**Hand-over after the visit to the heritage rail and steamship company**

They want a flat-topped steamer trunk for guests on their period journeys. It should look like good luggage of about 1900, with ornamental fittings, and be sold as a premium product. Volume is 200 a year.

**Size and mass**
- No larger than 1,000 x 650 x 700 mm over everything that sticks out, so that it fits the baggage van.
- No more than 35 kg empty.

**Packing**
- Contents of 45 kg in all. Clothes folded to 650 x 430 mm must lie flat.
- A lift-out tray at least 70 mm deep, for 5 kg of small things.

**Handling**
- Two porters carry it, one at each end. Each handle must take 700 N.
- Porters wear gloves and need 30 mm of finger room when they lift. Stowed, the handles may stand out no more than 45 mm from the ends.
- One person must be able to raise either end by 350 mm and roll the trunk along platforms and corridors.
- Other luggage, up to 100 kg, is stacked on top.

**Lid**
- It stands open unaided, and a knock must not make it slam on a guest's hands.
- The everyday closure works with one thumb, at no more than 40 N.
- It locks with a key, and stays shut if any one fastening fails.

**Surroundings**
- Rain on open platforms must run off the top and stay out of the lid joint. The trunk is never immersed.
- Knocks against other luggage and door frames are routine, mostly at edges and corners.

No standard applies, and nothing else has to fit the trunk.

The maker is a small trunk workshop. It has no money for press tools at this volume, and a few people put each trunk together by hand.

## Design

## What the porters do to it

I allow 30 kg for the empty trunk. With 45 kg inside it weighs 75 kg, or 735 N.

- **Carrying:** about 370 N a handle. The 700 N asked for covers a jerk.
- **Rolling:** one pair of rollers takes a little over half the weight, about 210 N each with the far end raised 350 mm.
- **Stacking:** 100 kg is about 1,000 N on the lid.
- **Knocks:** these fall on edges and corners, so the iron goes there.

## A light box in hard armour

| Choice | Taken | Alternative, and why it loses |
|---|---|---|
| Walls | 9 mm plywood | 12 mm adds 3 mm over 2.2 m², about 4 kg at 600 kg/m³. That leaves 1 kg under the mass limit. A 6 mm lid would sag 3.4 times as much. |
| Top | 12 mm crown under slats | A flat top that sags collects water in the middle; a high dome cannot be stacked on. |
| Handles | Leather that slides out | A fixed bow needs 30 mm of room plus a 25 mm grip: 55 mm, over the 45 allowed. |
| Fixing | Clinched nails, rivets over washers | A wood screw has at most 9 mm of plywood to hold in. |
| Lid support | Slotted steel stays | Cords hold the lid back but do not stop it falling forward. |

The box is 810 x 504 mm, with 792 x 486 mm inside. Corners are rebated 5 mm and glued. Painted canvas covers the wood. Oak slats, 56 x 10 mm on the sides, take the rubbing, and sheet steel binds the edges.

If the slats spread 1,000 N along the lid, the top spans 486 mm under two 500 N lines, each 165 mm from its support: 500 x 165 / (792 x 9²/6) = 7.7 MPa. Plywood breaks at about 30 MPa along its face grain, which must therefore run front to back. A short case loads less of the width, so a test must settle it. The floor under 450 N sees 450 x 486/8 / (802 x 9²/6) = 2.5 MPa.

## Keeping rain out and the latches taut

The lid is 1.2 mm larger than the body all round. A steel valance hangs from it and laps the body by 10.5 mm, with 1.2 mm of clearance. It is 0.8 mm thick because fingers pull on it.

A wool felt strip, 8 x 5 mm, closes the joint. The latches squeeze it by 1 mm, so it also works as their spring. I estimate 160 N a latch.

## Three ways to hold the lid

**Draw latches** sit 302 mm each side of the middle. With the lever down, the loop pulls 3 mm inside the lever's pivot, so its own pull keeps the lever shut. Luggage on the lid squeezes the felt further and slackens the loop; a spring clip then holds the lever.

**The lock** is a brass hasp on a swivel. It hangs down when not in use. To lock, it is turned up half a turn and its head is pressed into a socket on the lid. The bought cam lock is 16 mm long, too deep for a 9 mm wall, so it sits in the head of the hasp. A quarter turn of the key puts a 28 mm cam behind an 18.5 mm wide opening, so each end catches by 4.7 mm.

**Two leather straps**, 33 x 3 mm, run right round the trunk. Each is two lengths sewn to a link with 50 mm laps, so no nail carries its pull.

## A lid that stays up

Three hinges stand behind the back wall. The stays stop the lid at 95 degrees, just past upright. A notch in the right stay drops over its bush if the lid starts forward; a finger lifts it to close.

Empty and open, the trunk rocks back on its rollers under an estimated 21 N at the lid's edge. Two oak skids, 20 mm wide, therefore run under it from front to back, inboard of the rollers and 2.5 mm off the floor. They reach 48 mm behind the back wall and catch the trunk after 1.3 degrees. That moves the tipping line out from 189 to 300 mm, which adds 295 x 111 / 964 = 34 N. The tilt takes back about 3 N, so it falls over only at about 52 N. Whether that withstands a knock, or a lid thrown open, must be tested before release.

## Handles that lie close and pull out

Each handle is 8 mm leather wrapped in cord. It stands out 36 mm at rest. Its slotted ends slide 10 mm on steel pegs, so the grip bows out when pulled.

Under 700 N the leather forms a vee with sides of 89 mm and a rise of about 43 mm. The pull in each side is 350 x 89/43 = 724 N. On the 16 x 8 mm grip that is 5.7 MPa. Each handle loop has three 4 mm rivets through the end wall, over 12 mm washers.

## Rolling from either end

Four steel rollers, 20 mm in diameter, sit under the ends and reach 3.7 mm below the corner feet. They carry the trunk when it is level too: with the stack on top, (735 + 1,000) / 4 = 434 N each. The trunk tilts 31 degrees before an iron touches the ground, which raises the far end by about 795 x sin 31° = 410 mm. Larger wheels would cross gaps better, but would raise the box and its stack.

## What the main families are made of

| Pieces | Material | Process, and what it asks |
|---|---|---|
| Walls, floor, lid rims | Plywood, 9 mm | Routed from sheet; simple rebates |
| Lid top | Plywood, 9 mm | Laminated over a form, so the curve is unstressed |
| Slats, runners, skids | Oak | Sawn from moulded strip; grain lengthwise |
| Tray | Pine, with a 3 mm plywood bottom | Routed, glued |
| Covers | Cotton canvas | Cut, glued, painted |
| Bindings, bands, sleeves | Steel DC01, 0.4 mm | Laser cut; folded or rolled where needed; no press tool |
| Valances, stays | Steel DC01, 0.8 and 3 mm | Laser cut, edges linished |
| Flat clamps | Steel DC01, 1.5 mm | Laser cut, folded |
| Hinge leaves, roller forks | Steel S355, 1.5 mm | Laser cut, curled or formed |
| Knobbed clamps, corners, handle loops, latches | Cast steel | Investment cast; walls of 1.5 mm or more |
| Hasp, socket | Brass CC754S | Investment cast; hasp pivots drilled in a jig |
| Rollers, stay bushes | Free-cutting steel | Turned from bar |
| Straps, handles | Leather | Cut, shaped over a form |

Bought: nails, rivets, washers, cord and the cam lock. The lock gets our own two-ended cam.

## Building from the wood outward

1. Glue the body and lid, then the canvas.
2. Tack on the bands and the bindings, except the long ones.
3. Nail on slats, long bindings and sleeves, then clamps, corners and skids, clinching the points inside.
4. Lay the handles on the end walls and rivet their loops over them. Pin rollers, latches, hasp and hinges on the bench, and rivet them on as units.
5. Paste in the lining, except at the back wall; fit the tray cleats and glue the felt to the lid's rim.
6. Rivet the stays to the lid, set the lid on, and rivet hinges and stays to the body.
7. Line the back wall and put in the tray.
8. Pin the latch loops, thread the straps and sew their links.

## Against the brief

| Target | Verdict |
|---|---|
| 1,000 x 650 x 700 mm | Met: 885 x 608 x 600 |
| 35 kg empty | Met: 30 kg |
| 45 kg of contents | To be tested; floor at 2.5 MPa |
| Clothes 650 x 430 mm | Met: 748 mm between cleats, 485 mm between walls |
| Tray 70 mm deep, 5 kg | Depth met: 82 mm inside. Load to be tested |
| Handle 700 N | To be tested; grip at 5.7 MPa |
| Handle within 45 mm, 30 mm finger room | First met: 36 mm. Room is about 33 mm by estimate, only once pulled out; to be tested |
| Raise either end 350 mm and roll | Met for height: 410 mm. One person's lift of about 350 N, and rolling over platform joints, to be tested |
| 100 kg on top | Missed for wide and long cases, which can rock or stand on the clamps. Strength to be tested; lid top at 7.7 MPa |
| Lid stands open, no slam | Met by geometry once fully open: 95 degrees, one stay locks. Toppling of the empty trunk to be tested; estimate 52 N at the lid's edge |
| Thumb force 40 N | To be tested; estimate 20 N |
| Key lock | Met: 90 degree turn |
| Shut if one fastening fails | Met by layout: two latches, two straps and the lock; strength to be tested |
| Rain | Run-off missed in part: water leaves mainly over the ends of the lid. Joint to be tested; 10.5 mm lap |
| Knocks at edges and corners | To be tested; iron on all of them |
| 200 a year by hand, no press tools | No piece needs a press tool; hours per trunk have to be worked out |
| Premium price | Not costed |

Trade-offs I accept:

- At rest there is only 8 mm behind the grip, so the porter must first draw it out. The handle test must show that a gloved hand can.
- The tray clears the end walls by 8.2 mm, because the stays run there. The stay bushes guide it, with 2 mm a side.

One hazard I do not accept: the skids stand out behind the back wall, where they can catch a door frame or a foot. Their ends are rounded and 9 mm high. Longer ones would catch more, and gain only 3 N for each 10 mm. Before release, these ends must be made to fold or slide in while the lid is shut.

## Parked, stacked or in the rain, it still falls short

The model that follows still lacks skid ends that fold or slide in, and the three changes below. All four hold up its release: three protect people, and the brief asks for the last.
- It stands on its rollers even when level, so it needs a chock on a slope. The skids must reach lower than the rollers and carry the level trunk, so that it rolls only with one end lifted; how much lower, as the oak wears, has to be worked out.
- Stacked luggage up to about 730 mm long bears on the two middle slats, through their nail heads or the straps. A longer case stands on the four iron clamps at their ends. These slats stand about 8 mm above the edge slats, so a wide case can rock. All four slats must bear at one height, with no knob or corner ball standing above them, at some cost in weight.
- The slats run across the slope of the crown and hold rain back, so some water stands on the lid. Grooves under all four slats, open through the long bindings, must drain it front and back. The top canvas, which stops short of both edges, must turn down over them, or the water soaks bare plywood; the lid joint then needs a wetter test.

design.py (build123d, millimetres) builds the pieces and their assembly, and ends with product, the parts list, where each made piece names the folder of its shop programs. Its other words: bodies: what moves as one, the first standing still; joins: how the copies of a body hold; joints: a tree, each at 0 in the pose drawn; after: joints that move first; holds_by: the pair that keeps a setting, or hand, or load; flexible: thin and springy; stops: copies that meet at the end of a range; loops: pins that close a linkage; rolls: how it runs on the floor; order: each copy with the way it comes from, and how far; show: about six seconds of the product at work; set: formed after fitting; comes_out: pulls right out; along: threaded on before the wire is fixed; beside: lies by the product; slings: cloth or cord fast to two bodies; bends: pressed aside as the other moves; in_place: wound, tied or threaded where it sits; carries: the load of its use; yearly: how many are made in a year; spec: the ratings, loads, sizes and flows of such a product; aside: pushed off its place meanwhile. Part 1 of 3:

FILE: design.py
"""Flat-top steamer trunk: a canvas-covered box with oak slats, ironwork, two draw latches, a swivel hasp lock, straps and a tray."""
from collections import Counter
from math import asin, atan2, cos, degrees, dist, hypot, radians, sin, tan

from build123d import *


# Box. Heights are from the floor of the room.
LENGTH, DEPTH = 810, 504
BOTTOM, RIM, TOP = 23, 464, 570
ARCH, EDGE_TOP = 12, 584  # rise of the lid's crown, and top of the slats at its edges
PLY, LINING = 9, 0.3
REBATE = 5  # depth of the corner joints
OVERHANG = 1.2  # the lid is so much larger all round, so that the valance clears the body
CANVAS, CANVAS_SHORT = 0.5, 2  # thickness, and how far it stops from the corners under the binding
FELT_W, FELT_T, FELT_PRESS = 8, 5, 1  # the latches draw the lid down onto a felt strip, whose spring keeps them taut
LID_RIM = RIM + CANVAS + FELT_T - FELT_PRESS
ARCH_R = ((DEPTH / 2 + OVERHANG) ** 2 + ARCH**2) / (2 * ARCH)
ARCH_Z, LID_OUT = TOP + ARCH - ARCH_R, OVERHANG + CANVAS

# Slats and sheet iron
IRON, IRON_R = 0.4, 1
SKIN = CANVAS + IRON  # slats and clamps lie so far out from the wood
SLAT_W, SLAT_T, SLAT_R = 56, 10, 2
SLAT_Z, SLAT_Y = (111, 312), 78
SLAT_NAIL_X, SLAT_NAIL_Y, SLAT_NAIL_ROW, EDGE_NAIL_ROW = (-288, -95, 95, 288), (-80, 80), 17, 9
SLEEVE_L, CORNER_SLEEVE_L, SLEEVE_LEG, EDGE_SLEEVE_LEG = 80, 90, 9, 7.5
SLEEVE_NAIL = 20, 8  # from the middle and from the end of a sleeve
BINDING, BINDING_SIDE, BINDING_TOP, BINDING_TAB = 18, 19, 32, 82
BAND_X, BAND_W, BAND_TACK, TACK_PITCH = 139, 52, 22, 15
VALANCE_Z, VALANCE_H, VALANCE_T = 454, 42, 0.8
VALANCE_TACKS = [(s * u, v) for s in (-1, 1) for u, v in ((28, 22), (84, 34), (140, 22), (196, 34))]
END_VALANCE_TACKS = [(u, 34) for u in (-126, -30, 30, 126)]
SEAM = 0.5  # between irons that meet edge to edge
SOLE = BOTTOM - SKIN - SLAT_T  # underside of the runners
RUNNER_Y = DEPTH / 2 + CANVAS - SLAT_W / 2
EDGE_SLAT_Y = RUNNER_Y + OVERHANG
BODY_IRON = SOLE + BINDING_SIDE + SEAM, VALANCE_Z - 1.5  # from, to
LID_IRON = VALANCE_Z + VALANCE_H + SEAM, EDGE_TOP - BINDING_SIDE - SEAM
END_BINDING_L = DEPTH + 2 * (CANVAS - BINDING - SEAM)
DECK_L, DECK_W = LENGTH - 2 * CANVAS_SHORT, DEPTH - 2 * CANVAS_SHORT

# Clamps. A point is (along the edge, away from the edge).
CLAMP_T, CLAMP_R = 1.5, IRON_R + IRON
FORK_X, GAP_Y, FOOT_FORK_Y, SPEAR_X, GUARD_Z = 302, (-152, 0, 152), 112, 192, 213  # GAP_Y: midway between the lid's slats
FORK_NAILS = [(-18, 24), (18, 24)]
TRIDENT_NAILS = [(-37, 24), (0, 24), (37, 24)]
SPEAR_NAILS = [(0, 43)]
FLEUR_NAILS = [(-11, 33), (11, 33)]
KNEE_NAILS = [(-13, 40), (13, 40)]
GUARD_NAILS = [(-38, 23), (0, 23), (38, 23)]
CLASP_NAILS = [(24, 56), (46, 55)]
SCROLL_NAILS = [(-9, 36), (-37, 56)]
CAP_NAIL = 37
GATE_FLAT = 0.3  # knobs and swells are ground flat where the gate was
CAP_KNOB, FOOT_KNOB, KNEE_KNOB, SMALL_KNOB = (17, 9), (16, 8), (15, 6), (12, 4.5)  # radius, and how far the centre lies inside the corner
NAIL_HOLE, TACK_HOLE, RIVET_HOLE, CAST_HOLE = 2.2, 1.5, 4.2, 4.5
PIN_D, PIN_HOLE = 4, 4.2
BURRS = {4: (4.3, 12, 1), 6: (6.4, 18, 1.6)}  # by rivet: bore, outside and thickness of the ISO 7093 washer that it is peened over
BURR_SINK = 3  # burr and rivet end lie flush under the lining
PLAY, RUNNING = 0.2, 0.5  # the second between cast or bent faces that move on each other
BAND_TACKS, LID_BAND_TACKS, TOP_BAND_TACKS = (
    [(u, v + (k - (n - 1) / 2) * TACK_PITCH) for u in (-BAND_TACK, BAND_TACK) for v, n in rows for k in range(n)]
    for rows in ([(26, 3), (180, 9), (365, 7)], [(34, 4)], [(y, 6) for y in GAP_Y]))  # middle and count of each row
UPRIGHT_TACKS, LID_UPRIGHT_TACKS, END_TACKS, TAB_TACKS = [(35, 14), (340, 14)], [(22, 14)], [(u, 14) for u in (-187, -37, 37, 187)], [(-35, 14), (35, 14)]
LONG_BINDING_HOLES = TRIDENT_NAILS + [(x + u, v) for x in (-FORK_X, FORK_X) for u, v in FORK_NAILS]

# Draw latches. A pin is (up from the valance's lower edge, out from the canvas).
LATCH_X, PLATE_T, KEEPER_T = 302, 2, 1.5
LEVER_PIN, LOOP_PIN = (-10, 10), (-25, 7.5)  # shut, the loop pulls 3 inside the lever's pin and so presses the lever home
LEVER_W, CHEEK, LUG_IN = 30, 2.5, 8
LUG_OUT = LEVER_W / 2 - CHEEK - RUNNING
CLIP_V, CLIP_W, CLIP_T, CLIP_PRESS = -48, 12, 0.5, 0.4  # a spring that grips the shut lever from inside
LOOP_BACK, LOOP_T, BOSS_V, BOSS, WINDOW, LIP = 4, 3, 26, (17.5, 8.5), (21, 12), 2
LATCH_RIVETS, KEEPER_RIVETS = [(-28, -11), (28, -11), (0, CLIP_V)], [(-8, BOSS_V), (8, BOSS_V), (0, 56)]
NECK_W, LOOP_TOP, LOOP_EYE, LEVER_OPEN, LOOP_OPEN = 10, 43, 5, 65, 115
EYE_AT, EYE_R = (LOOP_PIN[0] + (LOOP_EYE - PIN_D) / 2, LOOP_PIN[1]), 4.8  # a loose eye, pulled against its pin
UNDER_HOOD, HOOD_T = LOOP_BACK + LOOP_T + 3.5, 4  # room for the loop to lean in on a lid that is ajar
LID_PRESS = 0.06  # degrees that the lid sinks further into the felt as the levers pass centre

# Lock
SWIVEL_Z, SOCKET_Z = 415, 522
SWIVEL_R, SWIVEL_T, SWIVEL_SINK, SWIVEL_PIN = 23, 11, 3.5, 6
HASP_DROP, HASP_OUT, HASP_W, KNUCKLE_W, KNUCKLE_R = 34, 7, 40, 24, 4
HASP_L = SOCKET_Z - SWIVEL_Z - HASP_DROP
HEAD_R, HEAD_T, SOCKET_H, SOCKET_STEP, SOCKET_LEAD = 25, 10, 9, 3, 1.5
HEAD_FACE = OVERHANG + SOCKET_H + HEAD_T - HASP_OUT
SOCKET_RIVETS = [(u, v) for u in (-33, 33) for v in (-13, 13)]
BARREL_D, BARREL_FLAT, BARREL_L, BARREL_HEAD, PLUG_D, SCREW_FLATS, SCREW_H = 16, 13.5, 16, 19, 11, 7, 3.5  # cam lock 16 x 16
CAM_L, CAM_W, CAM_T, CAM_SQUARE, CAM_ROOM = 28, 13, 2, 6, 3.5  # a cam with two ends in place of the stock one
SCREW_ROOM, SCREW_SINK = 14, 3  # blind recess in the lid for the cam's screw
SCREW_AT = HASP_L - SCREW_FLATS / 2, BARREL_L + PLAY + CAM_T + SCREW_H - HEAD_FACE
HASP_TILT = degrees(asin((IRON + SLAT_T - HASP_OUT) / hypot(*SCREW_AT)) + atan2(SCREW_AT[1], SCREW_AT[0]))  # the cam's screw rests on the slat

# Handles
HANDLE_Y, HANDLE_V, HANDLE_T, HANDLE_BOW, HANDLE_ANGLE, HANDLE_END = 78, -47, 8, 250, 13, 60
HANDLE_SLIDE = 10  # each end slides in so far as the grip is lifted
HANDLE_RISE = HANDLE_BOW * (1 - cos(radians(HANDLE_ANGLE))) + HANDLE_END * sin(radians(HANDLE_ANGLE)) + HANDLE_T / 2
BRIDGE_W, BRIDGE_H, CORD_D, CORD_TURNS, GRIP_R = 24, 22.5, 5, 25, 12.5
PEG_D, PEG_HOLE, PEG_DEPTH = 7, 7.3, PLY  # the peg runs through the slot of the handle into the wall
LOOP_RIVETS, DOWEL_NAILS = [(-14, -8), (14, -8), (0, -81)], [(-11, 27), (11, 27), (0, 47)]

# Straps
STRAP_X, STRAP_W, LEATHER, STRAP_R = 236, 33, 3, 4.5
STRAP_TIP, STRAP_HOLES = 350, (407, 425, 443, 461, 479)
STRAP_LEAN, STRAP_REACH, STRAP_RIVET, STRAP_SLOT, BUCKLE_TILT = 25, 66, 26, 12, 25
STRAP_ENDS, STRAP_LAP = (420, 485), 50  # a belt is longer than a hide: its two lengths are sewn to a link across the hinge
GUIDE_Z, GUIDE_NAILS = 208, [(u, s * v) for s in (-1, 1) for u, v in ((-12, 32), (12, 32), (0, 49))]
BUCKLE_W, BUCKLE_L, BUCKLE_WIRE, BUCKLE_R, BUCKLE_GAP = 39, 40, 4, 6, 0.5
TONGUE_WIRE, TONGUE_EYE, TONGUE_WRAP, TONGUE_L = 3, 3.8, 280, BUCKLE_L + 2

# Hinges, stays, tray and rollers
HINGE_X, LEAF_W, LEAF_L, LEAF_T, CURL_R = (-302, 0, 302), 48, 42, 1.5, (PIN_D + RUNNING) / 2
BODY_LEAF_RIVETS, LID_LEAF_RIVETS = [(-15, 13), (15, 13), (0, 34)], [(-15, 26), (15, 26), (0, 36)]
PACKER_T = OVERHANG + VALANCE_T
HINGE_Y, HINGE_Z, LID_OPEN = DEPTH / 2 + CANVAS + PACKER_T + LEAF_T + CURL_R, VALANCE_Z - SEAM, 95
STAY_PIN, STAY_RIVET, STAY_W, STAY_T, WASHER_T = (160, 482), 5, 22, 3, 1
NOTCH_W, NOTCH_H = 11.5, 6  # the right stay drops over its bush and locks the open lid until it is lifted
STAY_STUD = HANDLE_Y + LOOP_RIVETS[0][0], VALANCE_Z + LOOP_RIVETS[0][1]  # on a rivet of the rear handle loop
BUSH_D, BUSH_L, BUSH_HEAD, BUSH_HEAD_T, BUSH_BORE, BUSH_SINK = 8, STAY_T + RUNNING, 16, 2, 4.2, 7.5
BUSH_CONE = 3.5, 1.6  # width and height of the slope that guides the tray past the head
STUD_GRIP = PLATE_T + CANVAS + PLY + WASHER_T + BUSH_L + BUSH_HEAD_T
INSIDE_X, INSIDE_Y = LENGTH / 2 - PLY, DEPTH / 2 - PLY
# The cleats lie under the sweep of the stays, and the tray's rim beside their bushes
TRAY_PLAY, TRAY_Z, TRAY_H, TRAY_PLY, TRAY_FLOOR, TRAY_REBATE = 2.5, 365, 85, 6, 3, 2
TRAY_END_PLAY = WASHER_T + BUSH_L + BUSH_HEAD_T + 2
TRAY_L, TRAY_D = 2 * (INSIDE_X - TRAY_END_PLAY), 2 * (INSIDE_Y - TRAY_PLAY)
CLEAT_W, CLEAT_T, CLEAT_L, CLEAT_NAILS = 16, 22, 440, (-136, 0, 136)
GRIP_L, GRIP_NAILS = 160, (-50, 50)  # a rail inside each end of the tray, which the fingers hook under
ROLLER_X, ROLLER_Y, ROLLER_D, ROLLER_W, ROLLER_BORE, ROLLER_EDGE = 395, 183, 20, 14, 5.2, 1  # under the ends, so that the trunk rolls with one end lifted
FORK_T, FORK_W, FORK_L, FORK_R, ROLLER_RIVETS = 1.5, 18, 52, 7.5, [(-20, 0), (-42, 0)]
ROLLERS = [(s * ROLLER_X, t * ROLLER_Y) for s in (-1, 1) for t in (-1, 1)]
SKID_X, SKID_W, SKID_FRONT, SKID_BACK, SKID_SINK = 304, 20, 250, 300, 2.7  # they pass between nail heads, and reach out behind so that the open trunk does not topple
SKID_T, SKID_NAILS = SOLE - IRON - 2.5, [(0, SLAT_NAIL_ROW - RUNNER_Y), (0, 0), (0, RUNNER_Y - SLAT_NAIL_ROW)]  # 2.5 off the floor


def spread(centres, points):
    return [(x + u, z + v) for x, z in centres for u, v in points]


def riveted(points, diameter=PIN_D):
    return [(*p, diameter + PLAY, BURRS[diameter][1] + 1) for p in points]


# Holes of each board: (along it, height, diameter, diameter of the sink for a burr)
LATCHES, HINGES = [(-LATCH_X, VALANCE_Z), (LATCH_X, VALANCE_Z)], [(x, HINGE_Z) for x in HINGE_X]
HANDLE_LOOPS = [(-HANDLE_Y, VALANCE_Z), (HANDLE_Y, VALANCE_Z)]
FLOOR_HOLES = riveted([(s * (ROLLER_X + u), t * ROLLER_Y) for s in (-1, 1) for t in (-1, 1) for u, _ in ROLLER_RIVETS])
FRONT_HOLES = riveted(spread(LATCHES, LATCH_RIVETS)) + riveted([(0, SWIVEL_Z)], SWIVEL_PIN)
BACK_HOLES = riveted(spread(HINGES, [(u, -v) for u, v in BODY_LEAF_RIVETS]))
END_HOLES = riveted(spread(HANDLE_LOOPS, LOOP_RIVETS)) + [(*p, PEG_HOLE, 0) for p in spread(HANDLE_LOOPS, [(0, HANDLE_V)])]
LID_FRONT_HOLES = riveted(spread(LATCHES, KEEPER_RIVETS) + spread([(0, SOCKET_Z)], SOCKET_RIVETS))
LID_BACK_HOLES = riveted(spread(HINGES, LID_LEAF_RIVETS))
LID_END_HOLES = [(*STAY_PIN, STAY_RIVET + PLAY, 0)]

# With the lid open, the end of the stay's slot lies on its bush.
PIN_R, PIN_ANGLE = dist(STAY_PIN, (HINGE_Y, HINGE_Z)), atan2(STAY_PIN[1] - HINGE_Z, STAY_PIN[0] - HINGE_Y) - radians(LID_OPEN)
STAY_SHUT, STAY_OPEN = dist(STAY_PIN, STAY_STUD), dist((HINGE_Y + PIN_R * cos(PIN_ANGLE), HINGE_Z + PIN_R * sin(PIN_ANGLE)), STAY_STUD)
STAY_SLOPE = degrees(atan2(STAY_PIN[1] - STAY_STUD[1], STAY_PIN[0] - STAY_STUD[0]))

# A corner piece sits on the quarter y < 0, z < 0: its side wing faces +z and its top wing +y.
SIDE_WING, TOP_WING = Plane((0, 0, 0), (1, 0, 0), (0, 0, -1)), Plane((0, 0, 0), (1, 0, 0), (0, 1, 0))
CAP_WINGS = [Plane.XY, Plane.YZ, Plane.ZX]
UP, DOWN = (Align.CENTER, Align.CENTER, Align.MIN), (Align.CENTER, Align.CENTER, Align.MAX)
STANDING = (Align.CENTER, Align.MIN)


def outline(*points, mirrored=Plane.YZ):
    """A face through points, anticlockwise. A third number bows the edge before that point outward."""
    with BuildSketch() as face:
        with BuildLine():
            for a, b in zip(points, points[1:] if mirrored else points[1:] + points[:1]):
                SagittaArc(a[:2], b[:2], -b[2]) if len(b) > 2 else Line(a[:2], b[:2])
            if mirrored:
                mirror(about=mirrored)
        make_face()
    return face.sketch


def oblong(start, end, height):
    return outline((start, 0), (end, 0), (end, height), (start, height), mirrored=None)


def seats(points, thick):
    """Where nail heads sit on the side wing and on the top wing."""
    return [Pos(u, -v, thick) for u, v in points] + [Pos(u, thick, -v) * Rot(X=-90) for u, v in points]


def plate(shape, thick, holes=()):
    with BuildPart() as flat:
        extrude(shape, thick, dir=(0, 0, 1))
        for u, v, d in holes:
            with Locations((u, v, thick)):
                Hole(d / 2, thick)
    return flat.part


def angle(wing, holes=(), thick=CLAMP_T, radius=CLAMP_R, hole=NAIL_HOLE, top=None):
    """Two wings at a right angle, with a round bend between them."""
    with BuildPart() as corner:
        for plane, shape, amount in ((SIDE_WING, wing, -thick), (TOP_WING, top or wing, thick)):
            with BuildSketch(plane):
                add(shape)
                Rectangle(2 * LENGTH, 2 * radius, mode=Mode.SUBTRACT)
            extrude(amount=amount)
        root = corner.faces().filter_by(lambda f: abs(f.center().Y + radius) < 1e-4 and f.center().Z > 0)
        revolve(root, Axis((0, -radius, -radius), (-1, 0, 0)), 90)
        if holes:
            with Locations(*holes):
                Hole(hole / 2, thick)
    return corner.part


def strip(line, width, thick):
    """A strip of that width along x, bent along a centre line in the yz plane."""
    with BuildPart() as band:
        for edge in line.edges():
            with BuildSketch(Plane(edge @ 0, (1, 0, 0), edge % 0)):
                Rectangle(width, thick)
            sweep(path=edge)
    return band.part


def crown(x, y, out):
    """A place on the arch of the lid, from its highest line; y runs along the arch."""
    return Location((x, 0, -ARCH_R), (-degrees(y / ARCH_R), 0, 0)) * Pos(0, 0, ARCH_R + out)


def arched(length, width, out, thick):
    """A sheet that follows the arch of the lid, with its upper face so far out from the wood."""
    with BuildLine(Plane.YZ) as line:
        CenterArc((0, -ARCH_R), ARCH_R + out - thick / 2, 90 - degrees(width / 2 / ARCH_R), degrees(width / ARCH_R))
    return strip(line.line, length, thick)


def gable(length, out):
    """An end of the lid, standing on y = 0, up to that far out from the arch."""
    with BuildSketch() as face:
        Rectangle(length, 2 * (TOP - LID_RIM), align=STANDING)
        with Locations((0, ARCH_Z - LID_RIM)):
            Circle(ARCH_R + out, mode=Mode.INTERSECT)
    return face.sketch


# Wood and canvas. A wall stands on y = 0 with its outer face on z = 0.
def bored(board, holes, low=0):
    with BuildPart() as done:
        add(board)
        for u, z, d, sink in holes:
            with Locations(Location((u, z - low, -PLY), (180, 0, 0))):
                CounterBoreHole(d / 2, sink / 2, BURR_SINK) if sink else Hole(d / 2)
    return done.part


def wall(length, height, thick=PLY, ends=PLY, bottom=PLY, rebate=REBATE):
    """ends, bottom: widths of the rebates there."""
    with BuildPart() as board:
        with BuildSketch():
            Rectangle(length, height, align=STANDING)
        extrude(amount=-thick)
        with BuildSketch(Plane.XY.offset(-thick)):
            if bottom:
                Rectangle(length, 2 * bottom)
            if ends:
                with GridLocations(length, 0, 2, 1):
                    Rectangle(2 * ends, height, align=STANDING)
        extrude(amount=rebate, mode=Mode.SUBTRACT)
    return board.part


def make_front_wall():
    return bored(wall(LENGTH, RIM - BOTTOM), FRONT_HOLES, BOTTOM)


def make_back_wall():
    return bored(wall(LENGTH, RIM - BOTTOM), BACK_HOLES, BOTTOM)


def make_end_wall(hand):
    holes = [(u, z, d, 0 if (hand * u, z) == STAY_STUD else sink) for u, z, d, sink in END_HOLES]
    return bored(wall(2 * (INSIDE_Y + REBATE), RIM - BOTTOM, ends=0), holes, BOTTOM)


# The top is laminated to the arch, and its square edges lie in leaning rebates
TOP_LEAN = degrees(asin((INSIDE_Y + OVERHANG + REBATE) / ARCH_R))
TOP_ARC = 2 * ARCH_R * radians(TOP_LEAN)
TOP_SEAT = Location((0, ARCH_Z + ARCH_R * cos(radians(TOP_LEAN)) - LID_RIM, REBATE - PLY), (TOP_LEAN, 0, 0)) * Pos(0, -PLY)


def lid_wall(holes):
    return bored(wall(LENGTH + 2 * OVERHANG, TOP - LID_RIM, bottom=0), holes, LID_RIM)


def make_lid_back(holes=LID_BACK_HOLES):
    with BuildPart() as board:
        add(lid_wall(holes))
        with Locations(TOP_SEAT):
            Box(2 * LENGTH, 2 * PLY, PLY, align=(*STANDING, Align.MAX), mode=Mode.SUBTRACT)
    return board.part


def make_lid_front():
    with BuildPart() as board:
        add(make_lid_back(LID_FRONT_HOLES))
        with Locations((0, SOCKET_Z - LID_RIM)):
            Hole(SCREW_ROOM / 2, SCREW_SINK)
    return board.part


def make_lid_end(hand):
    length = 2 * (INSIDE_Y + OVERHANG + REBATE)
    with BuildPart() as board:
        extrude(gable(length, 0), PLY - REBATE, dir=(0, 0, -1))
        extrude(gable(length, -PLY), PLY, dir=(0, 0, -1))
        with Locations((hand * STAY_PIN[0], STAY_PIN[1] - LID_RIM)):
            Hole((STAY_RIVET + PLAY) / 2)
    return board.part


def panel(length, width, thick):
    with BuildPart() as board:
        Box(length, width, thick, align=DOWN)
    return board.part


def make_floor():
    return bored(panel(2 * (INSIDE_X + REBATE), 2 * (INSIDE_Y + REBATE), PLY), FLOOR_HOLES)


def make_lid_top():
    return arched(2 * (INSIDE_X + OVERHANG + REBATE), TOP_ARC, 0, PLY)


def make_tray_side():
    return wall(TRAY_L, TRAY_H, TRAY_PLY, TRAY_PLY, TRAY_FLOOR, TRAY_REBATE)


def make_tray_end():
    return wall(TRAY_D - 2 * (TRAY_PLY - TRAY_REBATE), TRAY_H, TRAY_PLY, 0, TRAY_FLOOR, TRAY_REBATE)

def make_tray_bottom():
    return panel(TRAY_L - 2 * (TRAY_PLY - TRAY_REBATE), TRAY_D - 2 * (TRAY_PLY - TRAY_REBATE), TRAY_FLOOR)


def make_tray_grip():
    return panel(GRIP_L, CLEAT_W, CLEAT_T)


def make_cleat():
    return panel(CLEAT_L, CLEAT_W, CLEAT_T)


def slat(length, mitred):
    with BuildPart() as bar:
        with BuildSketch(Plane.YZ):
            RectangleRounded(SLAT_W, SLAT_T, SLAT_R, align=STANDING)
        extrude(amount=length / 2, both=True)
        if mitred:
            for end in (-1, 1):
                split(bisect_by=Plane((end * length / 2, 0, SLAT_T), z_dir=(-end, 0, 1)))
    return bar.part


def make_long_slat():
    return slat(LENGTH + 2 * (SKIN + SLAT_T), True)


def make_end_slat():
    return slat(DEPTH + 2 * (SKIN + SLAT_T), True)


def make_lid_slat():
    return slat(LENGTH + 2 * LID_OUT, False)


def make_edge_slat():
    """Bevelled underneath, so that its top is level on the arch."""
    half, lean = SLAT_W / 2, asin(EDGE_SLAT_Y / ARCH_R)
    thick, bevel = EDGE_TOP - ARCH_Z - (ARCH_R + SKIN) * cos(lean), half * tan(lean)
    with BuildPart() as bar:
        with BuildSketch(Plane.YZ) as section:
            Polygon((-half, 0), (-half, bevel - thick), (half, -bevel - thick), (half, 0), align=None)
            chamfer(section.vertices().group_by(Axis.Y)[-1], 1)
        extrude(amount=LENGTH / 2 + LID_OUT, both=True)
    return bar.part

def make_runner():  # three under the floor
    return slat(LENGTH + 2 * CANVAS, False)


def make_skid():
    """Across the runners, with its nail heads sunk clear of the floor."""
    with BuildPart() as bar:
        with BuildSketch():
            with Locations((0, (SKID_FRONT - SKID_BACK) / 2)):
                RectangleRounded(SKID_W, SKID_FRONT + SKID_BACK, 8)
        extrude(amount=SKID_T)
        with Locations(*[(u, v, SKID_T) for u, v in SKID_NAILS]):
            Hole(5, SKID_SINK)
    return bar.part


def cover(length, holes):
    """Canvas of the body, turned over its rim and mitred."""
    half = length / 2 - CANVAS_SHORT
    flap = outline((0, 0), (half, 0), (half, CANVAS_SHORT - SEAM), (length / 2 - PLY - SEAM, PLY), (0, PLY))
    with BuildPart() as cloth:
        add(angle(oblong(-half, half, RIM - BOTTOM - SEAM), thick=CANVAS, radius=CANVAS, top=flap))
        for u, z, d, _ in holes:
            with Locations((u, z - RIM, CANVAS)):
                Hole(d / 2, CANVAS)
    return cloth.part


def make_front_canvas():
    return cover(LENGTH, FRONT_HOLES)


def make_back_canvas():
    return cover(LENGTH, BACK_HOLES)


def make_end_canvas():
    return cover(DEPTH, END_HOLES)


def lid_cover(length, holes):
    half = length / 2 - CANVAS_SHORT
    return plate(Pos(0, SEAM) * oblong(-half, half, TOP - LID_RIM - 2 * SEAM), CANVAS, [(u, z - LID_RIM, d) for u, z, d, _ in holes])


def make_lid_front_canvas():
    return lid_cover(LENGTH, LID_FRONT_HOLES + [(0, SOCKET_Z, SCREW_ROOM, 0)])


def make_lid_back_canvas():
    return lid_cover(LENGTH, LID_BACK_HOLES)


def make_lid_end_canvas():
    return lid_cover(DEPTH, LID_END_HOLES)


def make_floor_canvas():
    return plate(Pos(0, -DECK_W / 2) * oblong(-DECK_L / 2, DECK_L / 2, DECK_W), CANVAS, [hole[:3] for hole in FLOOR_HOLES])


def make_top_canvas():
    return arched(DECK_L, DECK_W, CANVAS, CANVAS)


# Lining and felt
WELL, LID_WELL = RIM - BOTTOM - PLY, TOP - LID_RIM - PLY
LINED_X, LINED_Y, WASHER_ROOM = INSIDE_X - LINING, INSIDE_Y - LINING, 13


def make_wall_lining():
    return plate(oblong(-LINED_X, LINED_X, WELL), LINING)


def make_end_lining():
    with BuildSketch() as paper:
        Rectangle(2 * INSIDE_Y, WELL, align=STANDING)
        with Locations((0, TRAY_Z - CLEAT_W / 2 - BOTTOM - PLY)):
            Rectangle(CLEAT_L + 1, CLEAT_W + 1, mode=Mode.SUBTRACT)
    return plate(paper.sketch, LINING, [(STAY_STUD[0], STAY_STUD[1] - BOTTOM - PLY, WASHER_ROOM)])


def make_floor_lining():
    return panel(2 * LINED_X, 2 * LINED_Y, LINING)


def make_lid_lining():
    return plate(oblong(-LINED_X - OVERHANG, LINED_X + OVERHANG, LID_WELL), LINING)


def make_lid_end_lining():
    return plate(gable(2 * (INSIDE_Y + OVERHANG), -PLY - SEAM), LINING, [(STAY_PIN[0], STAY_PIN[1] - LID_RIM, WASHER_ROOM)])


def make_top_lining():
    return arched(2 * (LINED_X + OVERHANG), 2 * (LINED_Y + OVERHANG), -PLY, LINING)


def make_long_felt():
    return panel(2 * (INSIDE_X + OVERHANG + FELT_W), FELT_W, FELT_T)


def make_end_felt():
    return panel(2 * (INSIDE_Y + OVERHANG), FELT_W, FELT_T)


# Sheet iron
def band(length, tacks):
    return plate(oblong(-BAND_W / 2, BAND_W / 2, length), IRON, [(*p, TACK_HOLE) for p in tacks])


def make_body_band():
    return band(BODY_IRON[1] - BODY_IRON[0], BAND_TACKS)


def make_lid_band():
    return band(LID_IRON[1] - LID_IRON[0], LID_BAND_TACKS)


TOP_BAND_SEATS = [crown(u, y, SKIN) for u, y in TOP_BAND_TACKS]


def make_top_band():
    with BuildPart() as iron:
        add(arched(BAND_W, DECK_W, SKIN, IRON))
        with Locations(*TOP_BAND_SEATS):
            Hole(TACK_HOLE / 2, 2 * IRON)
    return iron.part


def binding(start, end, tacks):
    return angle(oblong(start, end, BINDING), tacks, IRON, IRON_R, TACK_HOLE)


def make_body_upright():
    return binding(0, BODY_IRON[1] - BODY_IRON[0], seats(UPRIGHT_TACKS, IRON))


def make_lid_upright():
    return binding(0, LID_IRON[1] - LID_IRON[0], seats(LID_UPRIGHT_TACKS, IRON))


END_SEATS = seats(END_TACKS, IRON)[:len(END_TACKS)]
LONG_SEATS = seats([(u, v - IRON) for u, v in LONG_BINDING_HOLES], IRON)[len(LONG_BINDING_HOLES):]


def make_end_binding():
    return binding(-END_BINDING_L / 2, END_BINDING_L / 2, END_SEATS)


TABS = [Location((0, ARCH_Z - LID_RIM, 0), (0, 0, -degrees(y / ARCH_R))) * Pos(0, ARCH_R + CANVAS) for y in GAP_Y]
TAB_SEATS = seats(TAB_TACKS, IRON)[:len(TAB_TACKS)]


def make_arch_binding():
    """An arched strip, with a tab folded over the top in each gap between the slats."""
    with BuildPart() as iron:
        with BuildSketch():
            add(gable(END_BINDING_L, CANVAS))
            add(gable(LENGTH, -BINDING - SEAM), mode=Mode.SUBTRACT)
            with Locations(*TABS):
                RectangleRounded(BINDING_TAB + 3, 6, 0.7, mode=Mode.SUBTRACT)
        extrude(amount=IRON)
        with Locations(*TABS):
            add(angle(oblong(-BINDING_TAB / 2, BINDING_TAB / 2, 5), (), IRON, IRON_R, top=oblong(-BINDING_TAB / 2, BINDING_TAB / 2, BINDING)))
            with Locations(*TAB_SEATS):
                Hole(TACK_HOLE / 2, IRON)
    return iron.part


def make_long_binding():
    side, top = (oblong(-LENGTH / 2, LENGTH / 2, leg) for leg in (BINDING_SIDE, BINDING_TOP))
    return angle(side, LONG_SEATS, IRON, IRON_R, top=top)


def valance(length, rivets, tacks, nails=()):
    half, (up, back) = length / 2 + OVERHANG, CLASP_NAILS[0]
    clasps = [(end * (half + CANVAS + VALANCE_T - back), VALANCE_Z + up) for end in (-1, 1)]
    holes = [(u, z - VALANCE_Z, d) for u, z, d, *_ in (*rivets, *[(*p, NAIL_HOLE) for p in (*clasps, *nails)]) if z < VALANCE_Z + VALANCE_H]
    return plate(oblong(-half, half, VALANCE_H), VALANCE_T, holes + [(*p, TACK_HOLE) for p in tacks])


def make_front_valance():
    return valance(LENGTH, LID_FRONT_HOLES, VALANCE_TACKS)


def make_back_valance():
    return valance(LENGTH, LID_BACK_HOLES, VALANCE_TACKS)


def make_end_valance():
    return valance(DEPTH, LID_END_HOLES, END_VALANCE_TACKS, spread(HANDLE_LOOPS, DOWEL_NAILS))


def sleeve_seats(nails):
    return seats([(u, v - IRON) for u, v in nails], IRON)[len(nails):]


CORNER_SLEEVE_NAILS, END_SLEEVE_NAILS = ([(s * SLEEVE_NAIL[0], length - SLEEVE_NAIL[1]) for s in (-1, 1)] for length in (CORNER_SLEEVE_L, SLEEVE_L))


def channel(start, length, nails, leg=SLEEVE_LEG):
    """A sleeve on a slat whose face is y = 0 and whose end is z = 0."""
    with BuildPart() as sleeve:
        with BuildSketch(Plane.XY.offset(-start)):
            with Locations((0, -SLEEVE_LEG)):
                RectangleRounded(SLAT_W + 2 * IRON, 2 * (SLEEVE_LEG + IRON), IRON_R + IRON)
                RectangleRounded(SLAT_W, 2 * SLEEVE_LEG, IRON_R, mode=Mode.SUBTRACT)
        extrude(amount=start - length)
        split(bisect_by=TOP_WING.offset(-leg))
        with Locations(*sleeve_seats(nails)):
            Hole(NAIL_HOLE / 2, IRON)
    return sleeve.part


def make_corner_sleeve():
    with BuildPart() as sleeve:
        add(channel(IRON_R + PLAY, CORNER_SLEEVE_L, KNEE_NAILS + CORNER_SLEEVE_NAILS))
        split(bisect_by=Plane((0, 0, -PLAY), z_dir=(0, 1, -1)))
    return sleeve.part


def make_end_sleeve(nails=FLEUR_NAILS + END_SLEEVE_NAILS, leg=SLEEVE_LEG):
    with BuildPart() as sleeve:
        add(channel(2 * IRON_R, SLEEVE_L, nails, leg))
        add(angle(oblong(IRON_R - SLAT_W / 2, SLAT_W / 2 - IRON_R, leg), thick=IRON, radius=IRON_R))
    return sleeve.part


def make_edge_sleeve(hand):
    with BuildPart() as sleeve:
        add(make_end_sleeve([(hand * (SLAT_W / 2 + IRON - CAP_NAIL), CAP_NAIL)], EDGE_SLEEVE_LEG))
        split(bisect_by=Plane((hand * (SLAT_W / 2 - BINDING_TOP - SEAM), 0, 0), z_dir=(-hand, 0, 0)))
    return sleeve.part


# Ornamental clamps, folded from sheet
SPEAR = outline((0, 0), (10, 0), (10, 6), (6, 34, -1.5), (13, 43, -1.5), (5, 49, -1), (0, 57, -0.5))


def make_fork_clamp():
    wing = outline((0, 0), (12, 0), (12, 4), (22, 18, -1.5), (12, 27, 9), (0, 12, -3))
    return angle(wing, seats(FORK_NAILS, CLAMP_T))


def make_trident_clamp():
    wing = outline((0, 0), (30, 0), (30, 4), (41, 18, -1.5), (31, 27, 9), (18, 11, -3), (6, 21, -3), (0, 31, 3.3))
    return angle(wing, seats(TRIDENT_NAILS, CLAMP_T))


def make_spear_clamp():
    return angle(SPEAR, seats(SPEAR_NAILS, CLAMP_T))


# Ornamental clamps, cast with a plain knob or swell
def seat(three=False):
    """The corner of the trunk that a casting sits on: two faces, or three."""
    with BuildPart() as block:
        Box(200, 200, 200, align=(Align.MAX if three else Align.CENTER, Align.MAX, Align.MAX))
        fillet(block.edges().filter_by(lambda e: sum(abs(c) < 1e-6 for c in (e.center().Y, e.center().Z, *[e.center().X] * three)) == 2), CLAMP_R)
    return block.part


def bumper(wing, nails, knob, rib):
    """A corner casting with a knob, from which a rib runs out along each wing."""
    radius, inset = knob
    with BuildPart() as clamp:
        with Locations((0, -inset, -inset)):
            Sphere(radius, rotation=(0, 90, 0))
        with Locations(Location((0, -inset, 0), (90, 0, 0)), Location((0, 0, -inset), (180, 0, 0))):
            Cone(0.4 * radius, 2.2, rib - inset, align=UP)
        split(bisect_by=TOP_WING.offset(radius - inset - GATE_FLAT), keep=Keep.BOTTOM)
        add(seat(), mode=Mode.SUBTRACT)
        add(angle(wing, seats(nails, CLAMP_T)))
    return clamp.part


def make_knob_clamp():
    wing = outline((0, 0), (13, 0), (13, 8), (6, 34, -1.5), (13, 43, -1.5), (5, 49, -1), (0, 57, -0.5))
    return bumper(wing, SPEAR_NAILS, SMALL_KNOB, 34)


def make_slat_clamp():
    wing = outline((0, 0), (15, 0), (15, 8), (12, 22, -1.5), (21, 32, -2), (9, 41, -1), (0, 55, 1.5))
    return bumper(wing, FLEUR_NAILS, SMALL_KNOB, 46)


def make_knee_clamp():
    wing = outline((0, 0), (24, 0), (24, 5), (14, 20, -3), (20, 35, -3), (17, 47, 3), (7, 54, -1.5), (0, 66, 3))
    return bumper(wing, KNEE_NAILS, KNEE_KNOB, 56)


def bolster(wing, nails, *profile):
    """A corner casting that swells along the edge. profile: (along the edge, radius)."""
    with BuildPart() as clamp:
        with BuildSketch(Plane((0, 0, 0), (1, 0, 0), (0, 1, -1))):
            add(outline((profile[0][0], 0), *profile, (profile[-1][0], 0), mirrored=None))
        revolve(axis=Axis.X)
        split(bisect_by=TOP_WING.offset(profile[1][1] - GATE_FLAT), keep=Keep.BOTTOM)
        add(seat(), mode=Mode.SUBTRACT)
        add(angle(wing, seats(nails, CLAMP_T)))
    return clamp.part


def make_edge_guard():
    wing = outline((-42, 0), (24, 0), (24, 3), (42, 17, -2), (32, 27, 9), (20, 16, -2), (7, 22, -2), (-7, 22, 8), (-19, 16, -2), (-31, 23, -2),
                   (-44, 19, 9), (-42, 3, -1.5), mirrored=None)
    return bolster(wing, GUARD_NAILS, (-40, 3), (-9, 6, -0.8), (22, 3, -0.8))


def make_valance_clasp():
    wing = outline((0, 0), (56, 0), (56, 4), (40, 13, 2), (23, 16), (15, 28, -3.5), (19, 35, -1), (16, 41, -1), (25, 50, -3), (41, 50, -1), (44, 62, 9),
                   (28, 64), (0, 30, 9), mirrored=None)
    return bolster(wing, CLASP_NAILS, (0.5, 3), (12, 8.5, -1.2), (55, 3, -1.2))


def make_rim_scroll():
    wing = outline((-54, 0), (0, 0), (0, 42), (-24, 67, 7), (-39, 63, 1), (-33, 50, 9), (-22, 50, -3), (-17, 38, -3), (-19, 32), (-17, 24, -1.5),
                   (-26, 18, -3), (-38, 15, 5), (-54, 4, 1.5), mirrored=None)
    return bolster(wing, SCROLL_NAILS, (-53, 3), (-12, 8.5, -1.2), (-0.5, 3, -1.2))


CAP_SEATS = [plane.location * Pos(-CAP_NAIL, -CAP_NAIL, CLAMP_T) for plane in CAP_WINGS]


def cap(knob, *half):
    """A three-sided corner with a ball. half: the wing from one edge to its diagonal."""
    wing = outline((-CLAMP_T, -CLAMP_T), (half[0][0], -CLAMP_T), *half, mirrored=Plane((0, 0, 0), z_dir=(1, -1, 0)))
    with BuildPart() as corner:
        with BuildSketch(*[plane.offset(-CLAMP_R) for plane in CAP_WINGS]):
            add(wing, rotation=180)
        extrude(amount=CLAMP_R + CLAMP_T)
        add(offset(seat(True), CLAMP_T, mode=Mode.PRIVATE), mode=Mode.INTERSECT)
        with Locations((-knob[1],) * 3):
            Sphere(knob[0], rotation=(0, 0, 225))
        add(seat(True), mode=Mode.SUBTRACT)
        with Locations(*CAP_SEATS):
            Hole(NAIL_HOLE / 2, CLAMP_T)
    return corner.part


def make_corner_cap():
    return cap(CAP_KNOB, (28, 3), (38, 10, -2), (43, 23, 6), (42, 30, -2), (44, 44, 4))


def make_corner_foot():
    return cap(FOOT_KNOB, (24, 3), (30, 15, -3), (42, 25, 2), (43, 43, 4))


# Handles
DOWEL = outline((0, -12), (3, -12), (5, 0), (5, 2), (0, 2))  # keeps the shut lid from racking
BRIDGE = [(HANDLE_V + 21, 0), (HANDLE_V + 21, 15), (HANDLE_V + 12, BRIDGE_H, 1.8), (HANDLE_V - 12, BRIDGE_H), (HANDLE_V - 21, 15, 1.8), (HANDLE_V - 21, 0)]


def make_dowel_plate():
    with BuildPart() as piece:
        with Locations(Rot(X=-90)):
            Cone(10, 2.4, 30, align=UP)
        split(bisect_by=Plane.XY)
        add(plate(outline((0, 0), (19, 0), (19, 7), (12, 18, -2), (19, 28, -1.5), (8, 37, -2), (9, 46, -1), (0, 56, -0.5)), CLAMP_T, [(*p, NAIL_HOLE) for p in DOWEL_NAILS]))
        extrude(DOWEL, 3, dir=(0, 0, 1))
    return piece.part


def make_handle_loop():
    with BuildPart() as loop:
        with Locations(Location((0, -1.5, 0), (90, 0, 0))):
            Cone(10, 6.5, 26, align=UP)
        split(bisect_by=Plane.XY)
        shape = outline((0, -95), (7, -86, -0.5), (16, -79, -1), (11, -70, -1.5), (11, -24), (20, -13, -2), (20, -1.5), (0, -1.5))
        add(plate(shape, PLATE_T, [(*p, CAST_HOLE) for p in LOOP_RIVETS]))
        with BuildSketch(Plane.YZ):
            add(outline(*BRIDGE, mirrored=None))
        extrude(amount=BRIDGE_W / 2, both=True)
        with BuildSketch(Plane.YZ):
            add(outline(*[(HANDLE_V + 0.87 * (v - HANDLE_V), 0.88 * w, *bow) for v, w, *bow in BRIDGE], mirrored=None))
        extrude(amount=BRIDGE_W, both=True, mode=Mode.SUBTRACT)
        with Locations((0, HANDLE_V, -PEG_DEPTH)):
            Cylinder(PEG_D / 2, PEG_DEPTH + BRIDGE_H - 1, align=UP)
        with BuildSketch():
            add(DOWEL)
            offset(amount=0.8)
        extrude(amount=PACKER_T + 3.8, mode=Mode.SUBTRACT)
    return loop.part


def make_handle():
    peg = (HANDLE_Y - HANDLE_BOW * sin(radians(HANDLE_ANGLE))) / cos(radians(HANDLE_ANGLE))
    with BuildPart() as grip:
        with BuildLine(Plane.YZ, mode=Mode.PRIVATE) as line:
            CenterArc((0, HANDLE_RISE - HANDLE_BOW), HANDLE_BOW, 90 - HANDLE_ANGLE, 2 * HANDLE_ANGLE)
        add(strip(line.line, 16, HANDLE_T))
        for end in (Rot(), Rot(Z=180)):
            with BuildSketch(Plane(end * Location((0, 0, HANDLE_RISE - HANDLE_BOW), (-HANDLE_ANGLE, 0, 0)) * Pos(0, 0, HANDLE_BOW))):
                add(outline((0, 0), (8, 0), (8, 5), (15, 15, -1), (15, HANDLE_END - 10), (6, HANDLE_END, 2.5), (0, HANDLE_END)))
                with Locations((0, peg + HANDLE_SLIDE / 2)):
                    SlotCenterToCenter(HANDLE_SLIDE, PEG_D + 2, rotation=90, mode=Mode.SUBTRACT)
            extrude(amount=HANDLE_T / 2, both=True)
    return grip.part

def make_cord_wrap():
    ends = [(k - CORD_TURNS / 2) * CORD_D for k in range(CORD_TURNS + 1)]
    radii = [GRIP_R + max(0, 3 - abs(abs(y) - 52.5) / 4) for y in ends]  # a knot at each end
    with BuildPart() as wrap:
        with BuildSketch(Plane.XY.offset(HANDLE_RISE - 3)):
            add(outline((0, ends[0]), (radii[0], ends[0]), *[(r, y, 0.3) for r, y in zip(radii[1:], ends[1:])], (0, ends[-1]), mirrored=None))
        revolve(axis=Axis((0, 0, HANDLE_RISE - 3), (0, 1, 0)))
        add(make_handle(), mode=Mode.SUBTRACT)
    return wrap.part


# Draw latches, all drawn about the middle of the valance's lower edge
def make_latch_base():
    with BuildPart() as base:
        shape = outline((0, -74), (18, -70, 1), (18, -38), (27, -24, -3), (35, -13, 2.5), (37, -1.5, -1), (0, -1.5))
        add(plate(shape, PLATE_T, [(*p, CAST_HOLE) for p in LATCH_RIVETS]))
        with BuildSketch(Plane.YZ.offset(LUG_IN), Plane.YZ.offset(-LUG_OUT)):
            with Locations(LEVER_PIN):
                Circle(5)
                Rectangle(10, LEVER_PIN[1], align=(Align.CENTER, Align.MAX))
                Circle(PIN_HOLE / 2, mode=Mode.SUBTRACT)
        extrude(amount=LUG_OUT - LUG_IN)
        with Locations((0, CLIP_V, PLATE_T)):
            with GridLocations(0, CLIP_W + RUNNING + 2, 1, 2):
                Box(16, 2, 1.5, align=UP)  # ribs keep the clip square
    return base.part


def make_latch_clip():
    bulge = LEVER_W / 2 - CHEEK + CLIP_PRESS
    half = [(bulge - 1.8, 10.5), (bulge, 6.7), (bulge - 2, CLIP_T / 2)]
    with BuildPart() as clip:
        with BuildLine(Plane.YZ, mode=Mode.PRIVATE) as line:
            FilletPolyline(*half, *[(-y, z) for y, z in half[::-1]], radius=4.5 * CLIP_T)
        add(strip(line.line, CLIP_W, CLIP_T))
        Hole(RIVET_HOLE / 2)
    return clip.part

def make_latch_lever():
    (v, w), tail = LEVER_PIN, -72
    with BuildPart() as lever:
        with BuildSketch(Plane.YZ):
            add(outline((tail, PLATE_T), (tail + 8, PLATE_T), (LOOP_PIN[0], 2.5), (v, w - 5), (v, w + 5, 5), (-28, 17), (tail, 10, 4), mirrored=None))
            with Locations(LEVER_PIN, LOOP_PIN):
                Circle(PIN_HOLE / 2, mode=Mode.SUBTRACT)
        extrude(amount=LEVER_W / 2, both=True)
        with BuildSketch(Plane.YZ):
            add(outline((tail + 3, 0), (0, 0), (0, 20), (-31, 20), (-31, 14.5), (tail + 3, 8.6, 3), mirrored=None))
        extrude(amount=LEVER_W / 2 - CHEEK, both=True, mode=Mode.SUBTRACT)
        with BuildSketch(Plane.XY.offset(7)):
            add(outline((0, -97), (11, -97), (11, -83), (18, -80, -1), (18, -74, 2.5), (15, tail), (0, tail)))
            with Locations((0, -87)):
                RectangleRounded(13, 12, 2, mode=Mode.SUBTRACT)
        extrude(amount=3)
        with Locations((0, -50, 20)):
            with GridLocations(10, 10, 2, 3):
                Hole(2.3, 10)
    return lever.part


def make_latch_loop():
    with BuildPart() as loop:
        with BuildSketch(Plane.XY.offset(LOOP_BACK)):
            add(outline((0, LOOP_PIN[0]), (NECK_W / 2, LOOP_PIN[0]), (NECK_W / 2, -2), (8, 1, -0.8), (25, 1), (26, 23), (0, LOOP_TOP, 6)))
            with Locations((0, BOSS_V + BOSS[1] - WINDOW[1])):  # the window bears on the boss
                Ellipse(*WINDOW, mode=Mode.SUBTRACT)
        extrude(amount=LOOP_T)
        with BuildSketch(Plane.YZ):
            Polygon((EYE_AT[0], LOOP_BACK), (-2, LOOP_BACK + LOOP_T), (EYE_AT[0], EYE_AT[1] + 2), align=None)
        extrude(amount=NECK_W / 2, both=True)
        with Locations(Location((0, *EYE_AT), (0, 90, 0))):
            Cylinder(EYE_R, 2 * LUG_OUT)
            Hole(LOOP_EYE / 2)
    return loop.part


def make_keeper():
    with BuildPart() as keeper:
        with BuildSketch(Plane.XY.offset(PACKER_T)):
            add(outline((0, 1), (24, 1), (24, 24), (8, 45, 4), (10, 55, -1.5), (0, 64, 1)))
        extrude(amount=KEEPER_T)
        with Locations((0, KEEPER_RIVETS[2][1], PACKER_T)):
            Cylinder(4.5, VALANCE_T, align=DOWN)  # the ear reaches past the valance
        with BuildSketch(Plane.XY.offset(PACKER_T)):
            with Locations((0, BOSS_V)):
                Ellipse(*BOSS)
        extrude(amount=UNDER_HOOD - PACKER_T)
        with BuildSketch(Plane.XY.offset(UNDER_HOOD)):
            with Locations((0, BOSS_V)):
                Ellipse(BOSS[0] + 1, BOSS[1] + LIP)
                Rectangle(50, 20, align=STANDING, mode=Mode.INTERSECT)
        extrude(amount=HOOD_T)  # the hood keeps the loop on
        with BuildSketch(Plane.XY.offset(PACKER_T + KEEPER_T)):
            with Locations((0, BOSS_V)):
                Ellipse(BOSS[0] - 2, BOSS[1] - 2)
        extrude(amount=UNDER_HOOD + HOOD_T, mode=Mode.SUBTRACT)
        with Locations(*KEEPER_RIVETS):
            Hole(CAST_HOLE / 2)
    return keeper.part


# Lock
def make_lock_socket():
    with BuildPart() as socket:
        Cylinder(HEAD_R + 0.5, SOCKET_H, align=UP)
        fillet(socket.edges().group_by(Axis.Z)[-1], 3)
        shape = outline((0, -19), (31, -20), (38, -8, 8), (38, 8, -3), (31, 20, 8), (0, 19))
        add(plate(shape, PLATE_T, [(*p, CAST_HOLE) for p in SOCKET_RIVETS]))
        with Locations((0, 0, SOCKET_H)):
            Hole(17, SOCKET_STEP)
            Cone(17 - PLAY, 17 + SOCKET_LEAD, SOCKET_LEAD + PLAY, align=DOWN, mode=Mode.SUBTRACT)
        Cylinder(20, CAM_ROOM, align=UP, mode=Mode.SUBTRACT)  # the cam turns behind this lip
        with BuildSketch():
            SlotOverall(CAM_L + 2, BARREL_D + 2.5)
        extrude(amount=SOCKET_H, mode=Mode.SUBTRACT)
        with BuildSketch(Plane.XY.offset(SOCKET_H - SOCKET_STEP)):
            SlotOverall(CAM_L + 2 + 2 * SOCKET_LEAD, BARREL_D + 2.5 + 2 * SOCKET_LEAD)
        extrude(amount=-SOCKET_LEAD - PLAY, taper=45, mode=Mode.SUBTRACT)  # leads the cam in
    return socket.part


def make_hasp_swivel():
    with BuildPart() as swivel:
        with BuildSketch(Plane.XY.offset(SEAM)):
            add(outline((0, 5 - HASP_DROP), (HASP_W / 2, 5 - HASP_DROP), (SWIVEL_R, 0), (0, SWIVEL_R, 6.7)))
        extrude(amount=SWIVEL_T - SEAM)
        fillet(swivel.edges().group_by(Axis.Z)[-1].filter_by(lambda e: e.center().Y > 6 - HASP_DROP), 2)
        Cylinder(SWIVEL_R - 4, SWIVEL_T - 4.5, align=UP, mode=Mode.SUBTRACT)  # hollow behind
        Cylinder(9, SWIVEL_T, align=UP)
        with BuildSketch(Plane.YZ.offset(KNUCKLE_W / 2 + RUNNING), Plane.YZ.offset(-HASP_W / 2)):
            with Locations((-HASP_DROP, HASP_OUT)):
                Circle(KNUCKLE_R)
                Rectangle(8, 6, align=(Align.MIN, Align.CENTER))
                Circle(PIN_HOLE / 2, mode=Mode.SUBTRACT)
        extrude(amount=(HASP_W - KNUCKLE_W) / 2 - RUNNING)
        with Locations((0, 0, SWIVEL_T)):
            CounterBoreHole((SWIVEL_PIN + RUNNING) / 2, 6, SWIVEL_SINK)
    return swivel.part


def make_hasp():
    back = HEAD_FACE - HEAD_T
    with BuildPart() as hasp:
        with Locations((0, -HASP_L, back)):
            Cylinder(HEAD_R, HEAD_T, align=UP)
        chamfer(hasp.edges().group_by(Axis.Z)[-1], 3)
        with BuildPart() as arm:
            with BuildSketch(Plane.YZ):
                add(outline((-HASP_L, back), (-40, back), (-5, -3), (0, -3), (0, 3), (-5, 4), (-40, HEAD_FACE - 3), (-HASP_L, HEAD_FACE - 3), mirrored=None))
            extrude(amount=HEAD_R, both=True)
            extrude(outline((0, -HASP_L), (20, 14 - HASP_L), (19, -5.5, -3.5), (KNUCKLE_W / 2, -5.5), (KNUCKLE_W / 2, 0), (0, 0)), 20, both=True, mode=Mode.INTERSECT)
        with Locations(Rot(Y=90)):
            Cylinder(KNUCKLE_R, KNUCKLE_W)
            Hole(PIN_HOLE / 2)
        with BuildSketch():
            with Locations((0, -HASP_L)):
                Circle((BARREL_D + RUNNING) / 2)
                Rectangle(BARREL_FLAT + RUNNING, 2 * BARREL_D, mode=Mode.INTERSECT)
        extrude(amount=HEAD_FACE, mode=Mode.SUBTRACT)
    return hasp.part


def make_lock_barrel():
    with BuildPart() as barrel:
        Cylinder(BARREL_D / 2, BARREL_L, align=DOWN)
        Box(BARREL_FLAT, BARREL_D, 2 * BARREL_L, mode=Mode.INTERSECT)
        Cylinder(BARREL_HEAD / 2, 2, align=UP)
        chamfer(barrel.edges().group_by(Axis.Z)[-1], 0.8)
        Hole(PLUG_D / 2 + 0.05)
    return barrel.part


def make_lock_plug():
    with BuildPart() as plug:
        with Locations((0, 0, 2)):
            Cylinder(PLUG_D / 2, BARREL_L + PLAY + 2, align=DOWN)
            Box(CAM_SQUARE, CAM_SQUARE, BARREL_L + 2 + CAM_T, align=DOWN)
            Box(2.3, 6.8, BARREL_L, align=DOWN, mode=Mode.SUBTRACT)
        with Locations((0, 0, -BARREL_L - CAM_T)):
            Cylinder(1.5, 3.8, align=UP, mode=Mode.SUBTRACT)
    return plug.part


def make_lock_cam():
    with BuildPart() as cam:
        with BuildSketch():
            SlotOverall(CAM_L, CAM_W)
            Rectangle(CAM_SQUARE + PLAY, CAM_SQUARE + PLAY, mode=Mode.SUBTRACT)
        extrude(amount=-CAM_T)
    return cam.part


def make_cam_screw():
    with BuildPart() as screw:
        with BuildSketch():
            RegularPolygon(SCREW_FLATS / 2, 6, major_radius=False)
        extrude(amount=-SCREW_H)
        Cylinder(5, 0.8, align=DOWN)
        Cylinder(1.5, 3.5, align=UP)
    return screw.part


def make_lock_nut():
    with BuildPart() as nut:
        with BuildSketch():
            RegularPolygon(9.5, 6, major_radius=False)
            Circle(BARREL_D / 2, mode=Mode.SUBTRACT)
        extrude(amount=-2.5)
    return nut.part


def make_key():
    return plate(outline((0, -16), (3.25, -16), (3.25, 0), (5, 0), (5, 3), (0, 26, 8)), 2, [(0, 20, 5)])


# Straps, drawn in their place on x = 0
STRAP_Y = DEPTH / 2 + CANVAS + LEATHER / 2  # centre line where a strap lies on the canvas
STRAP_OUT = STRAP_Y + IRON + SLAT_T  # and where it lies on a slat
STRAP_LID = STRAP_Y + OVERHANG + VALANCE_T  # and on the valance
STRAP_END = Location((0, -STRAP_OUT, SLAT_Z[1] + SLAT_W / 2 + 2), (90 + STRAP_LEAN, 0, 0))  # y runs up the free end, z outward
BUCKLE_BAR = STRAP_END * Pos(0, STRAP_REACH, -STRAP_R)
